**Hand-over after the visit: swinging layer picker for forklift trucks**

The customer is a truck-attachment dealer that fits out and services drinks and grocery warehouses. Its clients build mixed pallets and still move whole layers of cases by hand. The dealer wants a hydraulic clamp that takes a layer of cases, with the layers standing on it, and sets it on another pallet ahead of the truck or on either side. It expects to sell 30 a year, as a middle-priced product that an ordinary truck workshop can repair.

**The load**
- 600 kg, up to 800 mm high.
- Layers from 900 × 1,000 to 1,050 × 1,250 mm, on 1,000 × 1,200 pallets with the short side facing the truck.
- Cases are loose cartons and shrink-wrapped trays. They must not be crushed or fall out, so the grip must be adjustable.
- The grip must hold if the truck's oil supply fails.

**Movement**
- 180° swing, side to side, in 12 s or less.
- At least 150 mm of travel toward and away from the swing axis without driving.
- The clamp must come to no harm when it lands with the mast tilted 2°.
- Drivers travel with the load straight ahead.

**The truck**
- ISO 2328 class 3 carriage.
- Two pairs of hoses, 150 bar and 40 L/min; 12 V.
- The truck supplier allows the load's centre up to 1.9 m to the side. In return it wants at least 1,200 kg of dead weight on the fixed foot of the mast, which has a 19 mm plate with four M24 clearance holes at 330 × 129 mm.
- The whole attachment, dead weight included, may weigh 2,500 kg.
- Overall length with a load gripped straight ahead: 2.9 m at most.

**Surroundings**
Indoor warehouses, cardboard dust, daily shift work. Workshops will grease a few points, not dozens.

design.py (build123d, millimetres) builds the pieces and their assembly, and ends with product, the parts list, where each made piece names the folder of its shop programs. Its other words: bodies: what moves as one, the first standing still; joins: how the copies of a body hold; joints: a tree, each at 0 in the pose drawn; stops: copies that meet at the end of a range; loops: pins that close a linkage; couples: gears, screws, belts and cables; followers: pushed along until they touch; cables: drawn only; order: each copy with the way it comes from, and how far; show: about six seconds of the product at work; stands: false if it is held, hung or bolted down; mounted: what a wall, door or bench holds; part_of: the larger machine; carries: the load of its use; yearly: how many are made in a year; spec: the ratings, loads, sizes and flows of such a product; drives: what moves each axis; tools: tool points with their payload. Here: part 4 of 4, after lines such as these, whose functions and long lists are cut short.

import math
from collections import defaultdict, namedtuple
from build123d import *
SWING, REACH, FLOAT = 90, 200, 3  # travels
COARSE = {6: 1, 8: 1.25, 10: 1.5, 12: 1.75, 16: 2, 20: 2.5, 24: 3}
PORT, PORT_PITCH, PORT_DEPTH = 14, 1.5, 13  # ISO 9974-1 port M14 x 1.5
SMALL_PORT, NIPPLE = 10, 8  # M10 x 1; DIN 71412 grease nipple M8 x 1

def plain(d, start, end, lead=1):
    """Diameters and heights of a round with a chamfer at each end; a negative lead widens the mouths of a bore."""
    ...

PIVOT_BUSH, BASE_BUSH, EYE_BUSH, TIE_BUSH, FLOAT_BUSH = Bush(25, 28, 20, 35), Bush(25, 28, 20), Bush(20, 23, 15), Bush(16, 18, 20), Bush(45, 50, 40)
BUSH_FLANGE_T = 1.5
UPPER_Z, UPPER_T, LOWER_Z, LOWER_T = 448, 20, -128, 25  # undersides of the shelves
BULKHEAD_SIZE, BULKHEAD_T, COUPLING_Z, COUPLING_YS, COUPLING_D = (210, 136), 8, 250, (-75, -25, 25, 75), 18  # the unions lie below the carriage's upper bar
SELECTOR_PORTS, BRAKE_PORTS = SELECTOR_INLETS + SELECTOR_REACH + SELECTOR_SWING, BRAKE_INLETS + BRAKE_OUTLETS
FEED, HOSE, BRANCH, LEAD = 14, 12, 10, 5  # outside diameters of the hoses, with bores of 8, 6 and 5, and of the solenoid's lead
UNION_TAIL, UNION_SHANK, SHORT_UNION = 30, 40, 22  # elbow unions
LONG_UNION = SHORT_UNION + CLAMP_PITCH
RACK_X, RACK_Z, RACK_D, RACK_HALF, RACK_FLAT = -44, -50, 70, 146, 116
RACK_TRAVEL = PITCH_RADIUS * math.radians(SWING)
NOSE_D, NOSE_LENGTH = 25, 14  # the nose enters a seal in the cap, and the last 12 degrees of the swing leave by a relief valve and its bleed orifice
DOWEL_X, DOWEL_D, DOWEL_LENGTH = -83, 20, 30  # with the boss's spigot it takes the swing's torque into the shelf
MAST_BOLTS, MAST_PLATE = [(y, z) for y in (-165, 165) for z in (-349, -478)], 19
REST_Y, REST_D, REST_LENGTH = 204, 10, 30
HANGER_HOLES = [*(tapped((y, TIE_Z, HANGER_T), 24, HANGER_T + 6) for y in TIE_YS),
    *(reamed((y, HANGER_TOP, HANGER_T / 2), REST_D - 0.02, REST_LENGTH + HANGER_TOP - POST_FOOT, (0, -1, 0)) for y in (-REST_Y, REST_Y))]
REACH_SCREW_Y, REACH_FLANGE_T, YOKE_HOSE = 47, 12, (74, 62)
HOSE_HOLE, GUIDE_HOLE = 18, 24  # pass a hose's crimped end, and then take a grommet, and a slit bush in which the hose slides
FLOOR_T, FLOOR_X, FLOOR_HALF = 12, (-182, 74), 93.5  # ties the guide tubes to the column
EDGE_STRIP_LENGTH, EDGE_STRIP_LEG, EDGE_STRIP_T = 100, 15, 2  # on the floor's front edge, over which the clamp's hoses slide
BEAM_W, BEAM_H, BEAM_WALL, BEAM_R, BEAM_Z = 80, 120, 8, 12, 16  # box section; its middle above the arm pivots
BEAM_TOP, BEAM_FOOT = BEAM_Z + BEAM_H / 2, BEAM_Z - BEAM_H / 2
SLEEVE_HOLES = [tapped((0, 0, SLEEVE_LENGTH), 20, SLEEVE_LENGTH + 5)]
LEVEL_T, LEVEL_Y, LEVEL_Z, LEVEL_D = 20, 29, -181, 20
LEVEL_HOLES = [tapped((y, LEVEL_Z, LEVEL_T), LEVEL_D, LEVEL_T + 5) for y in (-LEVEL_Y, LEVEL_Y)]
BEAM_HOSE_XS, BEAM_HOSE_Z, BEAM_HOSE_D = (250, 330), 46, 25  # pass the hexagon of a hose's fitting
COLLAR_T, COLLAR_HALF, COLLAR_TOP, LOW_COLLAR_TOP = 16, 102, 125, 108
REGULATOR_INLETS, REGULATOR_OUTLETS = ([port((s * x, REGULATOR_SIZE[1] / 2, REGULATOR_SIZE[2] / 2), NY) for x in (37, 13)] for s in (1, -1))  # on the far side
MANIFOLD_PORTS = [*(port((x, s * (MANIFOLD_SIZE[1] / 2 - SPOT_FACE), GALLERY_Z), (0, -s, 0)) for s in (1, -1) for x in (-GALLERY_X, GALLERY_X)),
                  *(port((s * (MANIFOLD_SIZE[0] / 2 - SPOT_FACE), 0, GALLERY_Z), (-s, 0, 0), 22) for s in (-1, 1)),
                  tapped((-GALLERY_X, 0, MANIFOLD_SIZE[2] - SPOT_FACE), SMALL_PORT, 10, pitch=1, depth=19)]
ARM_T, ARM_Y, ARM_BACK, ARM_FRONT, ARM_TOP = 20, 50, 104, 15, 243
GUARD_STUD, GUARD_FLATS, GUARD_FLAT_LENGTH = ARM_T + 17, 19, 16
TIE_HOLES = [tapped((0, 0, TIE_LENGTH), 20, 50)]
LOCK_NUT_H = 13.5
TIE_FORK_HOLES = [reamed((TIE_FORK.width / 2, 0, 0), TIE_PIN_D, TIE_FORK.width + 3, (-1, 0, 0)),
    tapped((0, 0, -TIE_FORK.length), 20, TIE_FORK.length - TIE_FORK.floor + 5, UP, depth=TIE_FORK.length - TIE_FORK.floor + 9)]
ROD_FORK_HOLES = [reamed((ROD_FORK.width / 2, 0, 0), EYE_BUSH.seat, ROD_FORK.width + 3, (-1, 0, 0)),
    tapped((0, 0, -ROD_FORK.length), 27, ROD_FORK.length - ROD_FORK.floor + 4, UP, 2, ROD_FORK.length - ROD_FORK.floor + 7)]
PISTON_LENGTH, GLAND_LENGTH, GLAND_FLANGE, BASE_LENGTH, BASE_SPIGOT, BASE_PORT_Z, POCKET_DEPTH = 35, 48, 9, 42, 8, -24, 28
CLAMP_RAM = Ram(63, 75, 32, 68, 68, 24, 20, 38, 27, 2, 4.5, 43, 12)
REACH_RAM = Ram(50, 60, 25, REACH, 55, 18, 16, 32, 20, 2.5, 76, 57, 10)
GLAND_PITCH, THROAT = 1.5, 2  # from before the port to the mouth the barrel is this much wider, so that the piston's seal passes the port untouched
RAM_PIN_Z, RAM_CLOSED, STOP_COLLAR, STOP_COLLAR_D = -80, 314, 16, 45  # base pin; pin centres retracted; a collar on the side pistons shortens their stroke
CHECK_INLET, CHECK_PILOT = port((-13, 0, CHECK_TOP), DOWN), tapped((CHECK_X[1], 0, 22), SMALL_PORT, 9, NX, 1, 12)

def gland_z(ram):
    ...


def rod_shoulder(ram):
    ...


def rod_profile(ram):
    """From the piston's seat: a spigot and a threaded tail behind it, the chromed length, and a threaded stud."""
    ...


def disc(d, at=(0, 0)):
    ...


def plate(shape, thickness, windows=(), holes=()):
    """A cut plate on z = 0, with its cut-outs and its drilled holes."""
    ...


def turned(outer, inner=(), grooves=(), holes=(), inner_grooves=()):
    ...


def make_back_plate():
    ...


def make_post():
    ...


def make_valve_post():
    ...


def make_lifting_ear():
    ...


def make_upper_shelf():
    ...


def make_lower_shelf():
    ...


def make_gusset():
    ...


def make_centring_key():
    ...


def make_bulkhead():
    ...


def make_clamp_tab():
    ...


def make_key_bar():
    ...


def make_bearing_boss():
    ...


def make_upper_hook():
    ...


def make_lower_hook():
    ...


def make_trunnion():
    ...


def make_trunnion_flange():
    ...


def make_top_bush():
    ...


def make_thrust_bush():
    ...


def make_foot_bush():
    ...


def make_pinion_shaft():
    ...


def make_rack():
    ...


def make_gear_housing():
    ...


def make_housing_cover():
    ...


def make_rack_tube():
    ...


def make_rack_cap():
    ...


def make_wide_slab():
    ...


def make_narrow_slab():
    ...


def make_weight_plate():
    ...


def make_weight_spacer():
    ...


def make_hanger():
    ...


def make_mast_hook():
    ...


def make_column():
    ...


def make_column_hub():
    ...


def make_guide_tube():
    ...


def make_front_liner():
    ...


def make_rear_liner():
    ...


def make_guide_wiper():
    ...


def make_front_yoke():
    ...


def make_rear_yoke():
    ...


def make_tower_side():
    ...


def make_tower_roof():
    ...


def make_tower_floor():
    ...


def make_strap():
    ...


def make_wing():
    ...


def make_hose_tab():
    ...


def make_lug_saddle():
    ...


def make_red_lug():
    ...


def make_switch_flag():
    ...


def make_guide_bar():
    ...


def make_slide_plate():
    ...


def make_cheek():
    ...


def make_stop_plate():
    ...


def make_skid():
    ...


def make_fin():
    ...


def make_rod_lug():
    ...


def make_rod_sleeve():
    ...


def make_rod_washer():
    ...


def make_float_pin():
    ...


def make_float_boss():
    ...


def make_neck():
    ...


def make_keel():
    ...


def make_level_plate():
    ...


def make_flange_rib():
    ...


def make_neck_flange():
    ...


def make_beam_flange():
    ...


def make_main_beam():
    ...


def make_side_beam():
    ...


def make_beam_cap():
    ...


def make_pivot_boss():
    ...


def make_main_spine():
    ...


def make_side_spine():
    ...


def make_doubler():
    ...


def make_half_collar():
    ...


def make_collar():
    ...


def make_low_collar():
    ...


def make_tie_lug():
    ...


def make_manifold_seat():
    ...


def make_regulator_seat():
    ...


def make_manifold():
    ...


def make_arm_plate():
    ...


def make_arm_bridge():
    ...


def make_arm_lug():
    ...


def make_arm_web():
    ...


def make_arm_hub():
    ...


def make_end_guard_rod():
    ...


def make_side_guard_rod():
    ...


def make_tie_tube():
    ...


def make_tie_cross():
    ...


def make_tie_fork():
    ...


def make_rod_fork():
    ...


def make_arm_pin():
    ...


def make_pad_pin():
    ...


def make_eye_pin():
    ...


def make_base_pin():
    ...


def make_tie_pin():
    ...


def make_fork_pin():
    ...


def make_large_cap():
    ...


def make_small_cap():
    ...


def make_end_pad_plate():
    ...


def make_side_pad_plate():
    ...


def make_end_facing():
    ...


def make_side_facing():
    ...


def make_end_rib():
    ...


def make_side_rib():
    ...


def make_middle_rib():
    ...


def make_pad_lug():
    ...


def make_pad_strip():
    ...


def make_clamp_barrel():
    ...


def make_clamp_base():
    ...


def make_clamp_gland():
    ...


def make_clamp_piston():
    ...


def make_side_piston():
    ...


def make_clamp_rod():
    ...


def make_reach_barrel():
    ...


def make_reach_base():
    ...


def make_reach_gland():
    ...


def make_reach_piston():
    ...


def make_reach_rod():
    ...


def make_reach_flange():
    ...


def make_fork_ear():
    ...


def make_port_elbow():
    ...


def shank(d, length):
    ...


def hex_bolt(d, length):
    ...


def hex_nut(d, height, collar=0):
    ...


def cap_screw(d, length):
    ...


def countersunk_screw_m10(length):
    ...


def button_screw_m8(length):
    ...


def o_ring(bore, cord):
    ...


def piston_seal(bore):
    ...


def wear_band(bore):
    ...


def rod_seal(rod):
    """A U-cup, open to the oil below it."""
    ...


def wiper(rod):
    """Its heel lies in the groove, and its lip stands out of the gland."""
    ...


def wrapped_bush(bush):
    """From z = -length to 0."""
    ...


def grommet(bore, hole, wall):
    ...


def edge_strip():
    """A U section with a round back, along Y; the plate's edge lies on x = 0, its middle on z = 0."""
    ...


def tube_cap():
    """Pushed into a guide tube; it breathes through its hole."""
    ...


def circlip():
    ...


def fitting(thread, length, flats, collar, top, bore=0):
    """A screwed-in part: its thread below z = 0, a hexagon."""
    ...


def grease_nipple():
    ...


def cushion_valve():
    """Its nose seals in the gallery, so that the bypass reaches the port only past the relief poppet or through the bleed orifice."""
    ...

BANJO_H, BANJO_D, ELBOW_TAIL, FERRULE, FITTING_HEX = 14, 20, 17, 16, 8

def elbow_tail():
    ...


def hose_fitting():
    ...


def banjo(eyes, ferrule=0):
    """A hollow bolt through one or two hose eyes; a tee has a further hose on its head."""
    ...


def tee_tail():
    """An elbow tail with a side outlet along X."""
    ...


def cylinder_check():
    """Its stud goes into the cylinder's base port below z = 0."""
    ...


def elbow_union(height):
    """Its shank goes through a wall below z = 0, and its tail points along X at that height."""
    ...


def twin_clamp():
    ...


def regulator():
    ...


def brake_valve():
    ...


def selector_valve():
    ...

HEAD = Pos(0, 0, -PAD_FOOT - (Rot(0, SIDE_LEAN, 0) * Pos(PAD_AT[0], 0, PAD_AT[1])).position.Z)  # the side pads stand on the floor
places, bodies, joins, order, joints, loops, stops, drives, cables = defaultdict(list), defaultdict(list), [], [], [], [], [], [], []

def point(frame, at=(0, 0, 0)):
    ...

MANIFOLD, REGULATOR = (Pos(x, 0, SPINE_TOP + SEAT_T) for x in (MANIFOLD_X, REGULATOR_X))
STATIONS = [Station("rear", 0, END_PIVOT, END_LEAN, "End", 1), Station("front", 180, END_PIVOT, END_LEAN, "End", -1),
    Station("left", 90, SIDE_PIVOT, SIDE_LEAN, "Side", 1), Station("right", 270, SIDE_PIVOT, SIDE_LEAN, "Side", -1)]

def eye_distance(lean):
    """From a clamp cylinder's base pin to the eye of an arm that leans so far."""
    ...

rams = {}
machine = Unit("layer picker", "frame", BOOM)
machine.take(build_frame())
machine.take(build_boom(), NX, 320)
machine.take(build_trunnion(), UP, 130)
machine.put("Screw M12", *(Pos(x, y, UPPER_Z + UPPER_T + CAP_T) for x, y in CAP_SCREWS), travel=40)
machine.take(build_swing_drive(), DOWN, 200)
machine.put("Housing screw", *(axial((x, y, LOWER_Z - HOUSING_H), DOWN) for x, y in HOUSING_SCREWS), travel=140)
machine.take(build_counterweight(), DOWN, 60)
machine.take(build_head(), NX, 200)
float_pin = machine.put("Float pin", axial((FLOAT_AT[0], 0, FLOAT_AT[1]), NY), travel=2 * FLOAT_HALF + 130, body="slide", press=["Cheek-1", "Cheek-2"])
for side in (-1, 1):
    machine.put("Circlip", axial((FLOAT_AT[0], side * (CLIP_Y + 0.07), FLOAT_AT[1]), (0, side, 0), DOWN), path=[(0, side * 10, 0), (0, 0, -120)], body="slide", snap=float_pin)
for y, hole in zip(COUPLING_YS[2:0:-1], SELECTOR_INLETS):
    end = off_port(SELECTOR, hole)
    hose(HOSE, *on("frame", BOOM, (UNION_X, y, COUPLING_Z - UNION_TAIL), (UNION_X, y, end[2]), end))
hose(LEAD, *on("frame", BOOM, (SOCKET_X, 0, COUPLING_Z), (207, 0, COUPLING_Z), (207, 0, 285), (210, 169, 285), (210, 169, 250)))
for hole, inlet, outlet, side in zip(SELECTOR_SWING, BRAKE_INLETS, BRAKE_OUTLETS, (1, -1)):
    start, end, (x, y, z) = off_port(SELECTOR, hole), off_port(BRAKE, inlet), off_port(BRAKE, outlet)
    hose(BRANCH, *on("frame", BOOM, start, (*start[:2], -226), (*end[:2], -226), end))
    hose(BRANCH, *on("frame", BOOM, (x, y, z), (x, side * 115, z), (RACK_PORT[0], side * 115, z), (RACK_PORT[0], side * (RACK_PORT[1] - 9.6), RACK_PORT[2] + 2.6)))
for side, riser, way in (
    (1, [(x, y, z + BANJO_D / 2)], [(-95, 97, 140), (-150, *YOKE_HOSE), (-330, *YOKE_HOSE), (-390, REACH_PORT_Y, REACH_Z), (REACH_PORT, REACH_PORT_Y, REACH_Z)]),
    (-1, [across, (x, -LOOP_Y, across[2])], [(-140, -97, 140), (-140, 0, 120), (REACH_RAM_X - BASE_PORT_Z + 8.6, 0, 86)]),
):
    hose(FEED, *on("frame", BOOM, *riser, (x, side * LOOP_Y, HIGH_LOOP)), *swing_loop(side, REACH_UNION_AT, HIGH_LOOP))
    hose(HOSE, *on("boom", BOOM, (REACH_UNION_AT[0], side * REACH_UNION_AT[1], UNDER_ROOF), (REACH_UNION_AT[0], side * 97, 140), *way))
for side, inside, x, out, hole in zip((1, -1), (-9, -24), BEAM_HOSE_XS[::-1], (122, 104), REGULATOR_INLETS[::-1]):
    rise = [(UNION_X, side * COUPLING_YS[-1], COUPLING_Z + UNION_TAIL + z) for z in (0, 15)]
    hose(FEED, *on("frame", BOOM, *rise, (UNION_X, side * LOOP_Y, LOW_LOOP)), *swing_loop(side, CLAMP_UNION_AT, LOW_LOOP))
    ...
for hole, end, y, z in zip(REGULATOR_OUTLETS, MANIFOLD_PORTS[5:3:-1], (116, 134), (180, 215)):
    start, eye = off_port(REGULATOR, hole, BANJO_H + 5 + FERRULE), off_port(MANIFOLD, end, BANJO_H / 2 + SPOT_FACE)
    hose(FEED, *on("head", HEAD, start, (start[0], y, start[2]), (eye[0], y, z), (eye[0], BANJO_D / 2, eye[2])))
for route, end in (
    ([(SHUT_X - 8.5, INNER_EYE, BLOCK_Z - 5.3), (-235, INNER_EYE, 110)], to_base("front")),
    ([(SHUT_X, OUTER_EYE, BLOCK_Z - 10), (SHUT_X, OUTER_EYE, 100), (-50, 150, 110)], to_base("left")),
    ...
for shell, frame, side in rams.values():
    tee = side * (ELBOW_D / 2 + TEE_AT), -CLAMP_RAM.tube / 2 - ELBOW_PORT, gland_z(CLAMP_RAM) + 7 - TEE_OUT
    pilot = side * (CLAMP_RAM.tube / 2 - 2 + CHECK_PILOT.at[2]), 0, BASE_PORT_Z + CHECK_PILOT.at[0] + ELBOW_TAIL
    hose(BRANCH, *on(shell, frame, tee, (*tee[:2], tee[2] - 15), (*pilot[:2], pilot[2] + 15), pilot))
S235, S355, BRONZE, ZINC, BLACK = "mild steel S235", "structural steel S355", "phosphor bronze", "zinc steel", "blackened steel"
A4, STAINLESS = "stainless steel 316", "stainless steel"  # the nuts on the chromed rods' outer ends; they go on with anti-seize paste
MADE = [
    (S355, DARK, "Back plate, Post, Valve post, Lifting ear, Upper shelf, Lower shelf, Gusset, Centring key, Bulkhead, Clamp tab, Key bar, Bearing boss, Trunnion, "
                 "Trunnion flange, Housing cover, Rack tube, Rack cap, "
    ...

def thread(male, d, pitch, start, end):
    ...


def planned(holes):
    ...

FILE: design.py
def unit_of(name, grams, *threads, finish=ZINC, material="steel"):
    return {"bought": name, "finish": finish, "material": material, "grams": grams, **({"threads": list(threads)} if threads else {})}


def seal_of(name, grams, material="rubber NBR", finish="#2a5db0 rubber"):
    return unit_of(name, grams, finish=finish, material=material)


def guide_strip(bore):
    return {**seal_of(f"PTFE guide strip 9.7 x 1.5, cut for a {bore} bore", 6, "PTFE", "#c49a6c plastic"), "flexible": True}


def bush_of(bush):
    length = bush.length + BUSH_FLANGE_T * bool(bush.flange)
    name = f"ISO 3547 wrapped {'flanged ' * bool(bush.flange)}bush {bush.bore} x {bush.seat} x {length:g}, bronze lined with PTFE, self-lubricating, 140 MPa"
    return unit_of(name, round(0.008 * math.pi / 4 * (bush.seat**2 - bush.bore**2) * length), finish="bronze", material=BRONZE)


# Cap screws on the pins, glands, and the screws of trunnion, hooks, guide bars and flanges go in with medium threadlocker; cap screws are grade 10.9
STANDARD = {
    "Upper hook screw": "ISO4762 M16x60", "Lower hook bolt": "ISO4017 M16x80", "Washer M16": "ISO7089 M16", "Flange bolt": "ISO4017 M16x40",
        "Level screw": "ISO4017 M20x65", "Bar screw": "ISO4762 M12x55", "Clamp screw": "ISO4762 M8x40", "Housing dowel": "ISO2338 20x30",
    "Screw M12": "ISO4762 M12x30", "Housing screw": "ISO4762 M12x120", "Reach flange screw": "ISO4762 M12x25", "Rack tie bolt": "ISO4762 M10x180",
        "Cover screw": "ISO7380 M8x16", "Valve screw": "ISO4762 M8x50", "Selector screw": "ISO4762 M8x70",
    "Mast nut": "ISO4032 M24", "Mast lock nut": "ISO4035 M24", "Rest pin": "ISO2338 10x30",
    "Large cap screw": "ISO10642 M10x25", "Small cap screw": "ISO4762 M8x16", "Guard nut": "ISO7040 M12", "Tie stud": "ROD M20x80", "Nut M20": "ISO4032 M20",
    "Clamp piston nut": "ISO7040 M20", "Reach piston nut": "ISO7040 M16", "Socket nut": "ISO4035 M12x1",
    "Clamp spigot O-ring": "ORING 20.5x2", "Reach spigot O-ring": "ORING 14.5x2", "Clamp gland O-ring": "ORING 60x3", "Reach gland O-ring": "ORING 47x3",
        "Rack tube O-ring": "ORING 76x2.5", "Cushion valve O-ring": "ORING 4.5x1.5",
}
BOUGHT = {
    "Weight tie bolt": unit_of("hexagon tie bolt M24 x 500, grade 8.8", 1900, thread(True, 24, 3, -440, -500)),
    "Mast bolt": {"bought": "ISO4017 M24x100", "hosted": True},
    "Reach rod nut": {"bought": "ISO7040 M20", "material": A4, "finish": STAINLESS},
    "Rod lock nut": unit_of("thin hexagon nut DIN 439 M27 x 2, A4", 95, thread(False, 27, 2, 0, LOCK_NUT_H), finish=STAINLESS, material=A4),
    "Circlip": {**unit_of("circlip DIN 471 - 45", 8, finish=BLACK, material="spring steel"), "flexible": True},
    "Beam grommet": seal_of(f"slit grommet 15 x {BEAM_HOSE_D} x {BEAM_WALL}", 5, finish="black rubber"),
    "Plate grommet": seal_of("grommet 12 x 18 x 16", 4, finish="black rubber"),
    "Edge strip": unit_of(f"clip-on edge protector for {FLOOR_T} mm plate, {EDGE_STRIP_LENGTH} long", 10, finish="black plastic", material="PA6"),
    "Elbow tail": unit_of("crimped hose tail, M10 x 1 taper thread, 250 bar", 18, thread(True, SMALL_PORT, 1, 0, -7)),
    "Tee tail": unit_of("crimped hose tail with a swivelling side outlet, M10 x 1 taper thread, 250 bar", 24, thread(True, SMALL_PORT, 1, 0, -7)),
    "Cylinder check": unit_of("pilot-operated check valve with swivel stud M14 x 1.5 for a cylinder's port, pilot ratio 4 : 1, 250 bar", 260,
        thread(True, PORT, PORT_PITCH, 0, -11), *planned([CHECK_INLET, CHECK_PILOT])),
    "Cushion seal": seal_of("cushion U-cup 25 x 33 x 5.7 for an ISO 5597 housing, passes oil inward", 2),
    "Tube cap": unit_of("ribbed insert cap for round tube 80 x 7.5, vented", 18, finish="black plastic", material="LDPE"),
    "Grease nipple": unit_of("grease nipple DIN 71412 M8 x 1", 4, thread(True, NIPPLE, 1, 0, -5.5), finish=BLACK),
    "Housing vent": unit_of("relief vent M20 x 1.5, opens at 0.3 bar", 45, thread(True, 20, 1.5, 0, -12)),
    "Banjo": unit_of("banjo hose fitting M14 x 1.5, 250 bar", 55, thread(True, PORT, PORT_PITCH, 0, -11)),
    "Twin banjo": unit_of("twin banjo hose fitting M14 x 1.5, 250 bar", 85, thread(True, PORT, PORT_PITCH, 0, -11)),
    "Banjo tee": unit_of("banjo hose fitting M14 x 1.5 with a second outlet in its bolt, 250 bar", 75, thread(True, PORT, PORT_PITCH, 0, -11)),
    "Hose fitting": unit_of("straight hose fitting with swivel stud ISO 9974 M14 x 1.5, 250 bar", 45, thread(True, PORT, PORT_PITCH, 0, -11)),
    "Hose clamp": unit_of(f"twin hose clamp DIN 3015-3, 2 x {FEED}, with cover plate", 55, finish="black plastic", material="PP"),
    "Hose guide": unit_of(f"slit snap-in bush {FEED + 2} x {GUIDE_HOLE} x {REACH_FLANGE_T}", 5, finish="black plastic", material="PA6"),
    "Cushion valve": unit_of("cushion relief valve cartridge M14 x 1.5, set to 210 bar, with 0.4 mm bleed orifice", 70, thread(True, PORT, PORT_PITCH, 0, -11), finish=BLACK),
    "Hose union": unit_of("bulkhead elbow union M18 x 1.5, long drop, 37 degree flare, 250 bar", 190, thread(True, COUPLING_D, 1.5, 0, -UNION_SHANK)),
    "Short union": unit_of("bulkhead elbow union M18 x 1.5, 37 degree flare, 250 bar", 140, thread(True, COUPLING_D, 1.5, 0, -UNION_SHANK)),
    "Union nut": unit_of("bulkhead nut M18 x 1.5", 14, thread(False, COUPLING_D, 1.5, 0, 6)),
    "Solenoid socket": unit_of("panel socket M12, 2 poles, keyed, 12 V 4 A", 25, thread(True, 12, 1, 0, -22), material="brass"),
    "Swing switch": unit_of("inductive switch M12 x 1, flush, range 4 mm, 10 to 30 V, closes on steel, with lock nut and plug", 25, thread(True, 12, 1, 0, -UPPER_T),
        material="brass"),
    "Test point": unit_of("pressure test point M10 x 1", 40, thread(True, SMALL_PORT, 1, 0, -8), thread(True, 10, 1.5, 12, 26)),
    "Test point cap": unit_of("test point dust cap", 3, thread(False, 10, 1.5, 0, 14), finish="#d01818 plastic", material="PA6"),
    "Regulator valve": unit_of("pressure regulating valve with twin pilot-operated checks, 20 to 135 bar, 40 L/min, four ports M14 x 1.5", 2400,
        *planned(REGULATOR_INLETS + REGULATOR_OUTLETS), finish="#e8e8e8 paint"),
    "Brake valve": unit_of("twin counterbalance valve with damped pilots, flow controls of 4 L/min and cross-port reliefs of 250 bar, four ports M14 x 1.5", 1500,
        *planned(BRAKE_PORTS)),
    "Selector valve": unit_of("6/2 solenoid selector valve 12 V 30 W, 250 bar, 50 L/min, six ports M14 x 1.5", 2700, *planned(SELECTOR_PORTS), finish=BLACK),
    "Pivot bush": bush_of(PIVOT_BUSH), "Base bush": bush_of(BASE_BUSH), "Eye bush": bush_of(EYE_BUSH), "Tie bush": bush_of(TIE_BUSH), "Float bush": bush_of(FLOAT_BUSH),
    "Rack seal": seal_of(f"piston seal {RACK_D} x {RACK_D - 11} x 3.5", 6),
    "Rack wear band": guide_strip(RACK_D),
    **{f"{size} {part}": made for size, ram in (("Clamp", CLAMP_RAM), ("Reach", REACH_RAM)) for part, made in (
        ("piston seal", seal_of(f"piston seal {ram.bore} x {ram.bore - 11} x 3.5", 5)), ("wear band", guide_strip(ram.bore)),
        ("rod seal", seal_of(f"rod seal {ram.rod} x {ram.rod + 8} x 5.7 for an ISO 5597 housing", 3)),
        ("wiper", seal_of(f"wiper ring {ram.rod} x {ram.rod + 8} x 5 for an ISO 6195 type A housing", 3, finish="#c02020 rubber")))},
}


THREADS = {name: planned(holes) for name, holes in (("Rod fork", ROD_FORK_HOLES), ("Tie fork", TIE_FORK_HOLES), ("Tie tube", TIE_HOLES), ("Level plate", LEVEL_HOLES),
    ("Hanger", HANGER_HOLES), ("Rod sleeve", SLEEVE_HOLES))}
THREADS.update({f"{kind} guard rod": [thread(True, 12, COARSE[12], -GUARD_STUD, 4 - ARM_T)] for kind in ("End", "Side")})
for size, ram in (("Clamp", CLAMP_RAM), ("Reach", REACH_RAM)):
    mouth = gland_z(ram) + GLAND_LENGTH
    THREADS[f"{size} barrel"] = [thread(False, ram.gland_thread, GLAND_PITCH, mouth, mouth - 18)]
    THREADS[f"{size} gland"] = [thread(True, ram.gland_thread, GLAND_PITCH, 31, GLAND_LENGTH - 3)]
    THREADS[f"{size} rod"] = [thread(True, ram.stud, ram.stud_pitch, rod_shoulder(ram) + 3.5, rod_shoulder(ram) + ram.stud_length),
        thread(True, ram.nut, COARSE[ram.nut], rod_profile(ram)[0][1], 5 - PISTON_LENGTH)]


def copies(name, shape):
    return [place * shape for place in places[name]]


if __name__ == "__main__":
    assembly = Compound(children=[
        *copies("Back plate", make_back_plate()),  # Back plate
        *copies("Centring key", make_centring_key()),  # Centring key
        *copies("Bulkhead", make_bulkhead()),  # Bulkhead
        *copies("Post", make_post()),  # Post
        *copies("Valve post", make_valve_post()),  # Valve post
        *copies("Upper shelf", make_upper_shelf()),  # Upper shelf
        *copies("Lower shelf", make_lower_shelf()),  # Lower shelf
        *copies("Lifting ear", make_lifting_ear()),  # Lifting ear
        *copies("Gusset", make_gusset()),  # Gusset
        *copies("Key bar", make_key_bar()),  # Key bar
        *copies("Clamp tab", make_clamp_tab()),  # Clamp tab
        *copies("Bearing boss", make_bearing_boss()),  # Bearing boss
        *copies("Thrust bush", make_thrust_bush()),  # Thrust bush
        *copies("Upper hook", make_upper_hook()),  # Upper hook
        *copies("Upper hook screw", cap_screw(16, 60)),  # Upper hook screw
        *copies("Lower hook", make_lower_hook()),  # Lower hook
        *copies("Washer M16", plate(disc(30), 3, [disc(17)])),  # Washer M16
        *copies("Lower hook bolt", hex_bolt(16, 80)),  # Lower hook bolt
        *copies("Hose union", elbow_union(LONG_UNION)),  # Hose union
        *copies("Short union", elbow_union(SHORT_UNION)),  # Short union
        *copies("Union nut", hex_nut(COUPLING_D, 6)),  # Union nut
        *copies("Solenoid socket", fitting(12, 22, 17, 5, [(13, 0), (13, 12)])),  # Solenoid socket
        *copies("Socket nut", hex_nut(12, 6)),  # Socket nut
        *copies("Swing switch", fitting(12, UPPER_T, 17, 4, [(12, 0), (12, 40)])),  # Swing switch
        *copies("Selector valve", selector_valve()),  # Selector valve
        *copies("Selector screw", cap_screw(8, 70)),  # Selector screw
        *copies("Brake valve", brake_valve()),  # Brake valve
        *copies("Valve screw", cap_screw(8, 50)),  # Valve screw
        *copies("Hose fitting", hose_fitting()),  # Hose fitting
        *copies("Hose clamp", twin_clamp()),  # Hose clamp
        *copies("Clamp screw", cap_screw(8, 40)),  # Clamp screw
        *copies("Column", make_column()),  # Column
        *copies("Column hub", make_column_hub()),  # Column hub
        *copies("Tower floor", make_tower_floor()),  # Tower floor
        *copies("Tower roof", make_tower_roof()),  # Tower roof
        *copies("Guide tube", make_guide_tube()),  # Guide tube
        *copies("Tower side", make_tower_side()),  # Tower side
        *copies("Rear yoke", make_rear_yoke()),  # Rear yoke
        *copies("Front yoke", make_front_yoke()),  # Front yoke
        *copies("Strap", make_strap()),  # Strap
        *copies("Hose tab", make_hose_tab()),  # Hose tab
        *copies("Wing", make_wing()),  # Wing
        *copies("Lug saddle", make_lug_saddle()),  # Lug saddle
        *copies("Red lug", make_red_lug()),  # Red lug
        *copies("Switch flag", make_switch_flag()),  # Switch flag
        *copies("Top bush", make_top_bush()),  # Top bush
        *copies("Edge strip", edge_strip()),  # Edge strip
        *copies("Rear liner", make_rear_liner()),  # Rear liner
        *copies("Tube cap", tube_cap()),  # Tube cap
        *copies("Front liner", make_front_liner()),  # Front liner
        *copies("Guide wiper", make_guide_wiper()),  # Guide wiper
        *copies("Reach barrel", make_reach_barrel()),  # Reach barrel
        *copies("Reach base", make_reach_base()),  # Reach base
        *copies("Port elbow", make_port_elbow()),  # Port elbow
        *copies("Reach flange", make_reach_flange()),  # Reach flange
        *copies("Reach rod", make_reach_rod()),  # Reach rod
        *copies("Reach spigot O-ring", o_ring(14.5, 2)),  # Reach spigot O-ring
        *copies("Reach piston", make_reach_piston()),  # Reach piston
        *copies("Reach piston nut", hex_nut(16, 14.8, 4.8)),  # Reach piston nut
        *copies("Reach piston seal", piston_seal(REACH_RAM.bore)),  # Reach piston seal
        *copies("Reach wear band", wear_band(REACH_RAM.bore)),  # Reach wear band
        *copies("Reach gland", make_reach_gland()),  # Reach gland
        *copies("Reach gland O-ring", o_ring(47, 3)),  # Reach gland O-ring
        *copies("Reach rod seal", rod_seal(REACH_RAM.rod)),  # Reach rod seal
        *copies("Reach wiper", wiper(REACH_RAM.rod)),  # Reach wiper
        *copies("Banjo", banjo(1)),  # Banjo
        *copies("Elbow tail", elbow_tail()),  # Elbow tail
        *copies("Tee tail", tee_tail()),  # Tee tail
        *copies("Cylinder check", cylinder_check()),  # Cylinder check
        *copies("Rod sleeve", make_rod_sleeve()),  # Rod sleeve
        *copies("Hose guide", grommet(FEED + 2, GUIDE_HOLE, REACH_FLANGE_T)),  # Hose guide
        *copies("Reach flange screw", cap_screw(12, 25)),  # Reach flange screw
        *copies("Plate grommet", grommet(12, HOSE_HOLE, COLLAR_T)),  # Plate grommet
        *copies("Trunnion", make_trunnion()),  # Trunnion
        *copies("Trunnion flange", make_trunnion_flange()),  # Trunnion flange
        *copies("Grease nipple", grease_nipple()),  # Grease nipple
        *copies("Screw M12", cap_screw(12, 30)),  # Screw M12
        *copies("Gear housing", make_gear_housing()),  # Gear housing
        *copies("Housing dowel", turned(plain(DOWEL_D, 0, DOWEL_LENGTH, 2))),  # Housing dowel
        *copies("Housing vent", fitting(20, 12, 24, 12, [], 4)),  # Housing vent
        *copies("Rack", make_rack()),  # Rack
        *copies("Rack seal", piston_seal(RACK_D)),  # Rack seal
        *copies("Rack wear band", wear_band(RACK_D)),  # Rack wear band
        *copies("Rack tube", make_rack_tube()),  # Rack tube
        *copies("Rack tube O-ring", o_ring(76, 2.5)),  # Rack tube O-ring
        *copies("Rack cap", make_rack_cap()),  # Rack cap
        *copies("Cushion seal", rod_seal(NOSE_D)),  # Cushion seal
        *copies("Rack tie bolt", cap_screw(10, 180)),  # Rack tie bolt
        *copies("Cushion valve", cushion_valve()),  # Cushion valve
        *copies("Cushion valve O-ring", o_ring(4.5, 1.5)),  # Cushion valve O-ring
        *copies("Housing screw", cap_screw(12, 120)),  # Housing screw
        *copies("Pinion shaft", make_pinion_shaft()),  # Pinion shaft
        *copies("Housing cover", make_housing_cover()),  # Housing cover
        *copies("Foot bush", make_foot_bush()),  # Foot bush
        *copies("Cover screw", button_screw_m8(16)),  # Cover screw
        *copies("Hanger", make_hanger()),  # Hanger
        *copies("Mast hook", make_mast_hook()),  # Mast hook
        *copies("Rest pin", turned(plain(REST_D, 0, REST_LENGTH, 0.6))),  # Rest pin
        *copies("Mast bolt", hex_bolt(24, 100)),  # Mast bolt
        *copies("Mast nut", hex_nut(24, 21.5)),  # Mast nut
        *copies("Mast lock nut", hex_nut(24, 12)),  # Mast lock nut
        *copies("Weight spacer", make_weight_spacer()),  # Weight spacer
        *copies("Narrow slab", make_narrow_slab()),  # Narrow slab
        *copies("Wide slab", make_wide_slab()),  # Wide slab
        *copies("Weight plate", make_weight_plate()),  # Weight plate
        *copies("Weight tie bolt", hex_bolt(24, 500)),  # Weight tie bolt
        *copies("Main beam", make_main_beam()),  # Main beam
        *copies("Beam flange", make_beam_flange()),  # Beam flange
        *copies("Main spine", make_main_spine()),  # Main spine
        *copies("Doubler", make_doubler()),  # Doubler
        *copies("Flange rib", make_flange_rib()),  # Flange rib
        *copies("Pivot boss", make_pivot_boss()),  # Pivot boss
        *copies("Tie lug", make_tie_lug()),  # Tie lug
        *copies("Low collar", make_low_collar()),  # Low collar
        *copies("Beam cap", make_beam_cap()),  # Beam cap
        *copies("Half collar", make_half_collar()),  # Half collar
        *copies("Side beam", make_side_beam()),  # Side beam
        *copies("Side spine", make_side_spine()),  # Side spine
        *copies("Collar", make_collar()),  # Collar
        *copies("Manifold seat", make_manifold_seat()),  # Manifold seat
        *copies("Regulator seat", make_regulator_seat()),  # Regulator seat
        *copies("Pivot bush", wrapped_bush(PIVOT_BUSH)),  # Pivot bush
        *copies("Tie bush", wrapped_bush(TIE_BUSH)),  # Tie bush
        *copies("Base bush", wrapped_bush(BASE_BUSH)),  # Base bush
        *copies("Eye bush", wrapped_bush(EYE_BUSH)),  # Eye bush
        *copies("Beam grommet", grommet(15, BEAM_HOSE_D, BEAM_WALL)),  # Beam grommet
        *copies("Manifold", make_manifold()),  # Manifold
        *copies("Twin banjo", banjo(2)),  # Twin banjo
        *copies("Test point", fitting(SMALL_PORT, 8, 17, 12, [(10, 0), (10, 14)])),  # Test point
        *copies("Test point cap", turned([(14, 0), (14, 16), (8, 24)], [(10, 0), (10, 15), (0, 15)])),  # Test point cap
        *copies("Regulator valve", regulator()),  # Regulator valve
        *copies("Banjo tee", banjo(1, FERRULE)),  # Banjo tee
        *copies("Arm plate", make_arm_plate()),  # Arm plate
        *copies("Arm bridge", make_arm_bridge()),  # Arm bridge
        *copies("Arm lug", make_arm_lug()),  # Arm lug
        *copies("Arm hub", make_arm_hub()),  # Arm hub
        *copies("Arm web", make_arm_web()),  # Arm web
        *copies("End guard rod", make_end_guard_rod()),  # End guard rod
        *copies("Guard nut", hex_nut(12, 10.8, 3.6)),  # Guard nut
        *copies("End pad plate", make_end_pad_plate()),  # End pad plate
        *copies("Pad lug", make_pad_lug()),  # Pad lug
        *copies("End rib", make_end_rib()),  # End rib
        *copies("Middle rib", make_middle_rib()),  # Middle rib
        *copies("Pad strip", make_pad_strip()),  # Pad strip
        *copies("End facing", make_end_facing()),  # End facing
        *copies("Pad pin", make_pad_pin()),  # Pad pin
        *copies("Large cap", make_large_cap()),  # Large cap
        *copies("Large cap screw", countersunk_screw_m10(25)),  # Large cap screw
        *copies("Tie cross", make_tie_cross()),  # Tie cross
        *copies("Tie tube", make_tie_tube()),  # Tie tube
        *copies("Tie fork", make_tie_fork()),  # Tie fork
        *copies("Tie stud", turned(shank(20, 80))),  # Tie stud
        *copies("Nut M20", hex_nut(20, 18)),  # Nut M20
        *copies("Fork pin", make_fork_pin()),  # Fork pin
        *copies("Small cap", make_small_cap()),  # Small cap
        *copies("Small cap screw", cap_screw(8, 16)),  # Small cap screw
        *copies("Arm pin", make_arm_pin()),  # Arm pin
        *copies("Tie pin", make_tie_pin()),  # Tie pin
        *copies("Clamp barrel", make_clamp_barrel()),  # Clamp barrel
        *copies("Clamp base", make_clamp_base()),  # Clamp base
        *copies("Fork ear", make_fork_ear()),  # Fork ear
        *copies("Clamp rod", make_clamp_rod()),  # Clamp rod
        *copies("Clamp spigot O-ring", o_ring(20.5, 2)),  # Clamp spigot O-ring
        *copies("Clamp piston", make_clamp_piston()),  # Clamp piston
        *copies("Clamp piston nut", hex_nut(20, 18, 6)),  # Clamp piston nut
        *copies("Clamp piston seal", piston_seal(CLAMP_RAM.bore)),  # Clamp piston seal
        *copies("Clamp wear band", wear_band(CLAMP_RAM.bore)),  # Clamp wear band
        *copies("Clamp gland", make_clamp_gland()),  # Clamp gland
        *copies("Clamp gland O-ring", o_ring(60, 3)),  # Clamp gland O-ring
        *copies("Clamp rod seal", rod_seal(CLAMP_RAM.rod)),  # Clamp rod seal
        *copies("Clamp wiper", wiper(CLAMP_RAM.rod)),  # Clamp wiper
        *copies("Rod lock nut", hex_nut(27, LOCK_NUT_H)),  # Rod lock nut
        *copies("Rod fork", make_rod_fork()),  # Rod fork
        *copies("Base pin", make_base_pin()),  # Base pin
        *copies("Eye pin", make_eye_pin()),  # Eye pin
        *copies("Side guard rod", make_side_guard_rod()),  # Side guard rod
        *copies("Side pad plate", make_side_pad_plate()),  # Side pad plate
        *copies("Side rib", make_side_rib()),  # Side rib
        *copies("Side facing", make_side_facing()),  # Side facing
        *copies("Side piston", make_side_piston()),  # Side piston
        *copies("Neck", make_neck()),  # Neck
        *copies("Float boss", make_float_boss()),  # Float boss
        *copies("Neck flange", make_neck_flange()),  # Neck flange
        *copies("Keel", make_keel()),  # Keel
        *copies("Level plate", make_level_plate()),  # Level plate
        *copies("Float bush", wrapped_bush(FLOAT_BUSH)),  # Float bush
        *copies("Level screw", hex_bolt(LEVEL_D, 65)),  # Level screw
        *copies("Flange bolt", hex_bolt(16, 40)),  # Flange bolt
        *copies("Slide plate", make_slide_plate()),  # Slide plate
        *copies("Cheek", make_cheek()),  # Cheek
        *copies("Stop plate", make_stop_plate()),  # Stop plate
        *copies("Skid", make_skid()),  # Skid
        *copies("Fin", make_fin()),  # Fin
        *copies("Rod lug", make_rod_lug()),  # Rod lug
        *copies("Guide bar", make_guide_bar()),  # Guide bar
        *copies("Bar screw", cap_screw(12, 55)),  # Bar screw
        *copies("Float pin", make_float_pin()),  # Float pin
        *copies("Circlip", circlip()),  # Circlip
        *copies("Rod washer", make_rod_washer()),  # Rod washer
        *copies("Reach rod nut", hex_nut(20, 18, 6)),  # Reach rod nut
    ])

CLAMP_CENTRE = point(HEAD, (0, 0, BEAM_FOOT))  # under the crossing of the beams, where a full load's top lies; its weight hangs plumb below
OPEN = {f"{at.name} stroke": RAM_CLOSED - eye_distance(at.lean).length for at in STATIONS}
SHUT = dict.fromkeys(OPEN, 0)
product = {
    "name": "Swinging layer picker for forklift trucks, 180 degrees, ISO class 3",
    "yearly": 30,
    "part_of": "forklift truck and its mast",
    "stands": False,
    "mounted": ["Upper hook-1", "Upper hook-2", "Lower hook-1", "Lower hook-2", *(f"Mast bolt-{k + 1}" for k in range(len(MAST_BOLTS)))],
    "pieces": {
        **{name: {"folder": name.lower().replace(" ", "_"), "material": material, "finish": finish, **({"threads": THREADS[name]} if name in THREADS else {})}
            for material, finish, names in MADE for name in names.split(", ")},
        **{name: {"bought": size} for name, size in STANDARD.items()},
        **BOUGHT,
    },

    "bodies": dict(bodies),  # pins turn with the plates that their caps grip, and the pinion shaft with the column whose spline it is in
    "joins": joins,
    "joints": sorted(joints, key=lambda j: ["frame", "boom", "slide", "head", j["on"]].index(j["on"])),
    "loops": loops,
    "couples": [{"follows": "swing", "drive": "rack", "ratio": SWING / RACK_TRAVEL, "between": ["Pinion shaft-1", "Rack-1"]}],
    "followers": [{"joint": "float", "between": ["Level screw-1", "Stop plate-1"], "toward": -1}],
    "stops": stops,
    "drives": drives,
    "tools": [{"on": "Main beam-1", "at": CLAMP_CENTRE, "payload_kg": 600}],
    "carries": [{"on": ["End facing-1", "End facing-2", "Side facing-1", "Side facing-2"], "newtons": 5900}],
    # Supply: two pairs of hoses from the truck's valves, 150 bar and 40 L/min, and 12 V 2.5 A from its fused supply for the selector.
    # First pair, 25 L/min: unions, loops over the tower, bights beside the column, neck and main beam, regulator and checks, manifold, the four clamp cylinders.
    # Second pair, 12 L/min: unions, selector; with its coil off, brake valve and rack caps; with its coil on, loops over the tower and the reach cylinder.
    # No boards: the driver watches the load. The truck's seat switch and levers cut the flow, and the checks keep the grip if the supply fails;
    # those on the clamp cylinders' bases keep it if a hose bursts. The truck's own lead plugs on to the swing switch, which closes while the boom is straight.
    # To reach the boom's cylinder and liners: stand the pads on the floor, undo two hoses, press out the float pin and back the truck away; then undo the rod nut and the rear liners.
    "cables": cables,
    "order": machine.steps,
    "show": [{"move": OPEN, "seconds": 1}, {"move": {"rack": RACK_TRAVEL}, "seconds": 2}, {"move": {"reach": REACH}, "seconds": 1}, {"move": SHUT, "seconds": 1},
             {"move": {"rack": 0, "reach": 0}, "seconds": 2}, {"move": OPEN, "seconds": 0.8}, {"move": SHUT, "seconds": 0.8}],
    "spec": {
        "grams": 2250000,
        "size": [2600, None, 1600],
        "volts": 12,
        # Bringing 3200 kg m2 to 23 degrees a second in 1.5 s takes 850 N m at the column, besides friction.
        # The brake valve closes over a second, so that a working stop takes 1.3 kN m, or 80 bar; the teeth endure the 150 bar of the supply both ways.
        # Its reliefs hold 4 kN m, and the bushes 0.45 more: the loaded boom, reached out to the side, keeps its place in a stop of 0.25 g.
        # A grip of 5900 N a pad is 5 kN m at the arm; on its lever of 197 that asks 25.4 kN of the cylinder, and 2 kN more for pins and seals.
        "work": [{"drive": "rack", "by": "fluid", "out": "swing", "travel": 2 * SWING, "newtons": 850000, "rated": 50000},
                 {"drive": "front stroke", "by": "fluid", "out": "front arm", "travel": 15, "newtons": 5000000, "rated": 31000}],
        "flows": [{"of": "oil", "bar": 135, "in": point(HEAD * MANIFOLD, MANIFOLD_PORTS[5].at), "out": point(HEAD * MANIFOLD, MANIFOLD_PORTS[1].at), "bore": 6},
                  {"of": "oil", "bar": 135, "in": point(rams["rear"][1], (CLAMP_RAM.tube / 2 - 2, 0, BASE_PORT_Z)), "out": point(rams["rear"][1], (0, 0, 0)), "bore": 5}],
        "loads": [{"in": "Clamp barrel-1", "bar": 135}, {"in": "Reach barrel-1", "bar": 150}, {"in": "Rack tube-1", "bar": 250}, {"in": "Manifold-1", "bar": 135},
                  {"joint": "swing", "newton_metres": 4000}, {"joint": "front arm", "newton_metres": 5000}],
    },
}
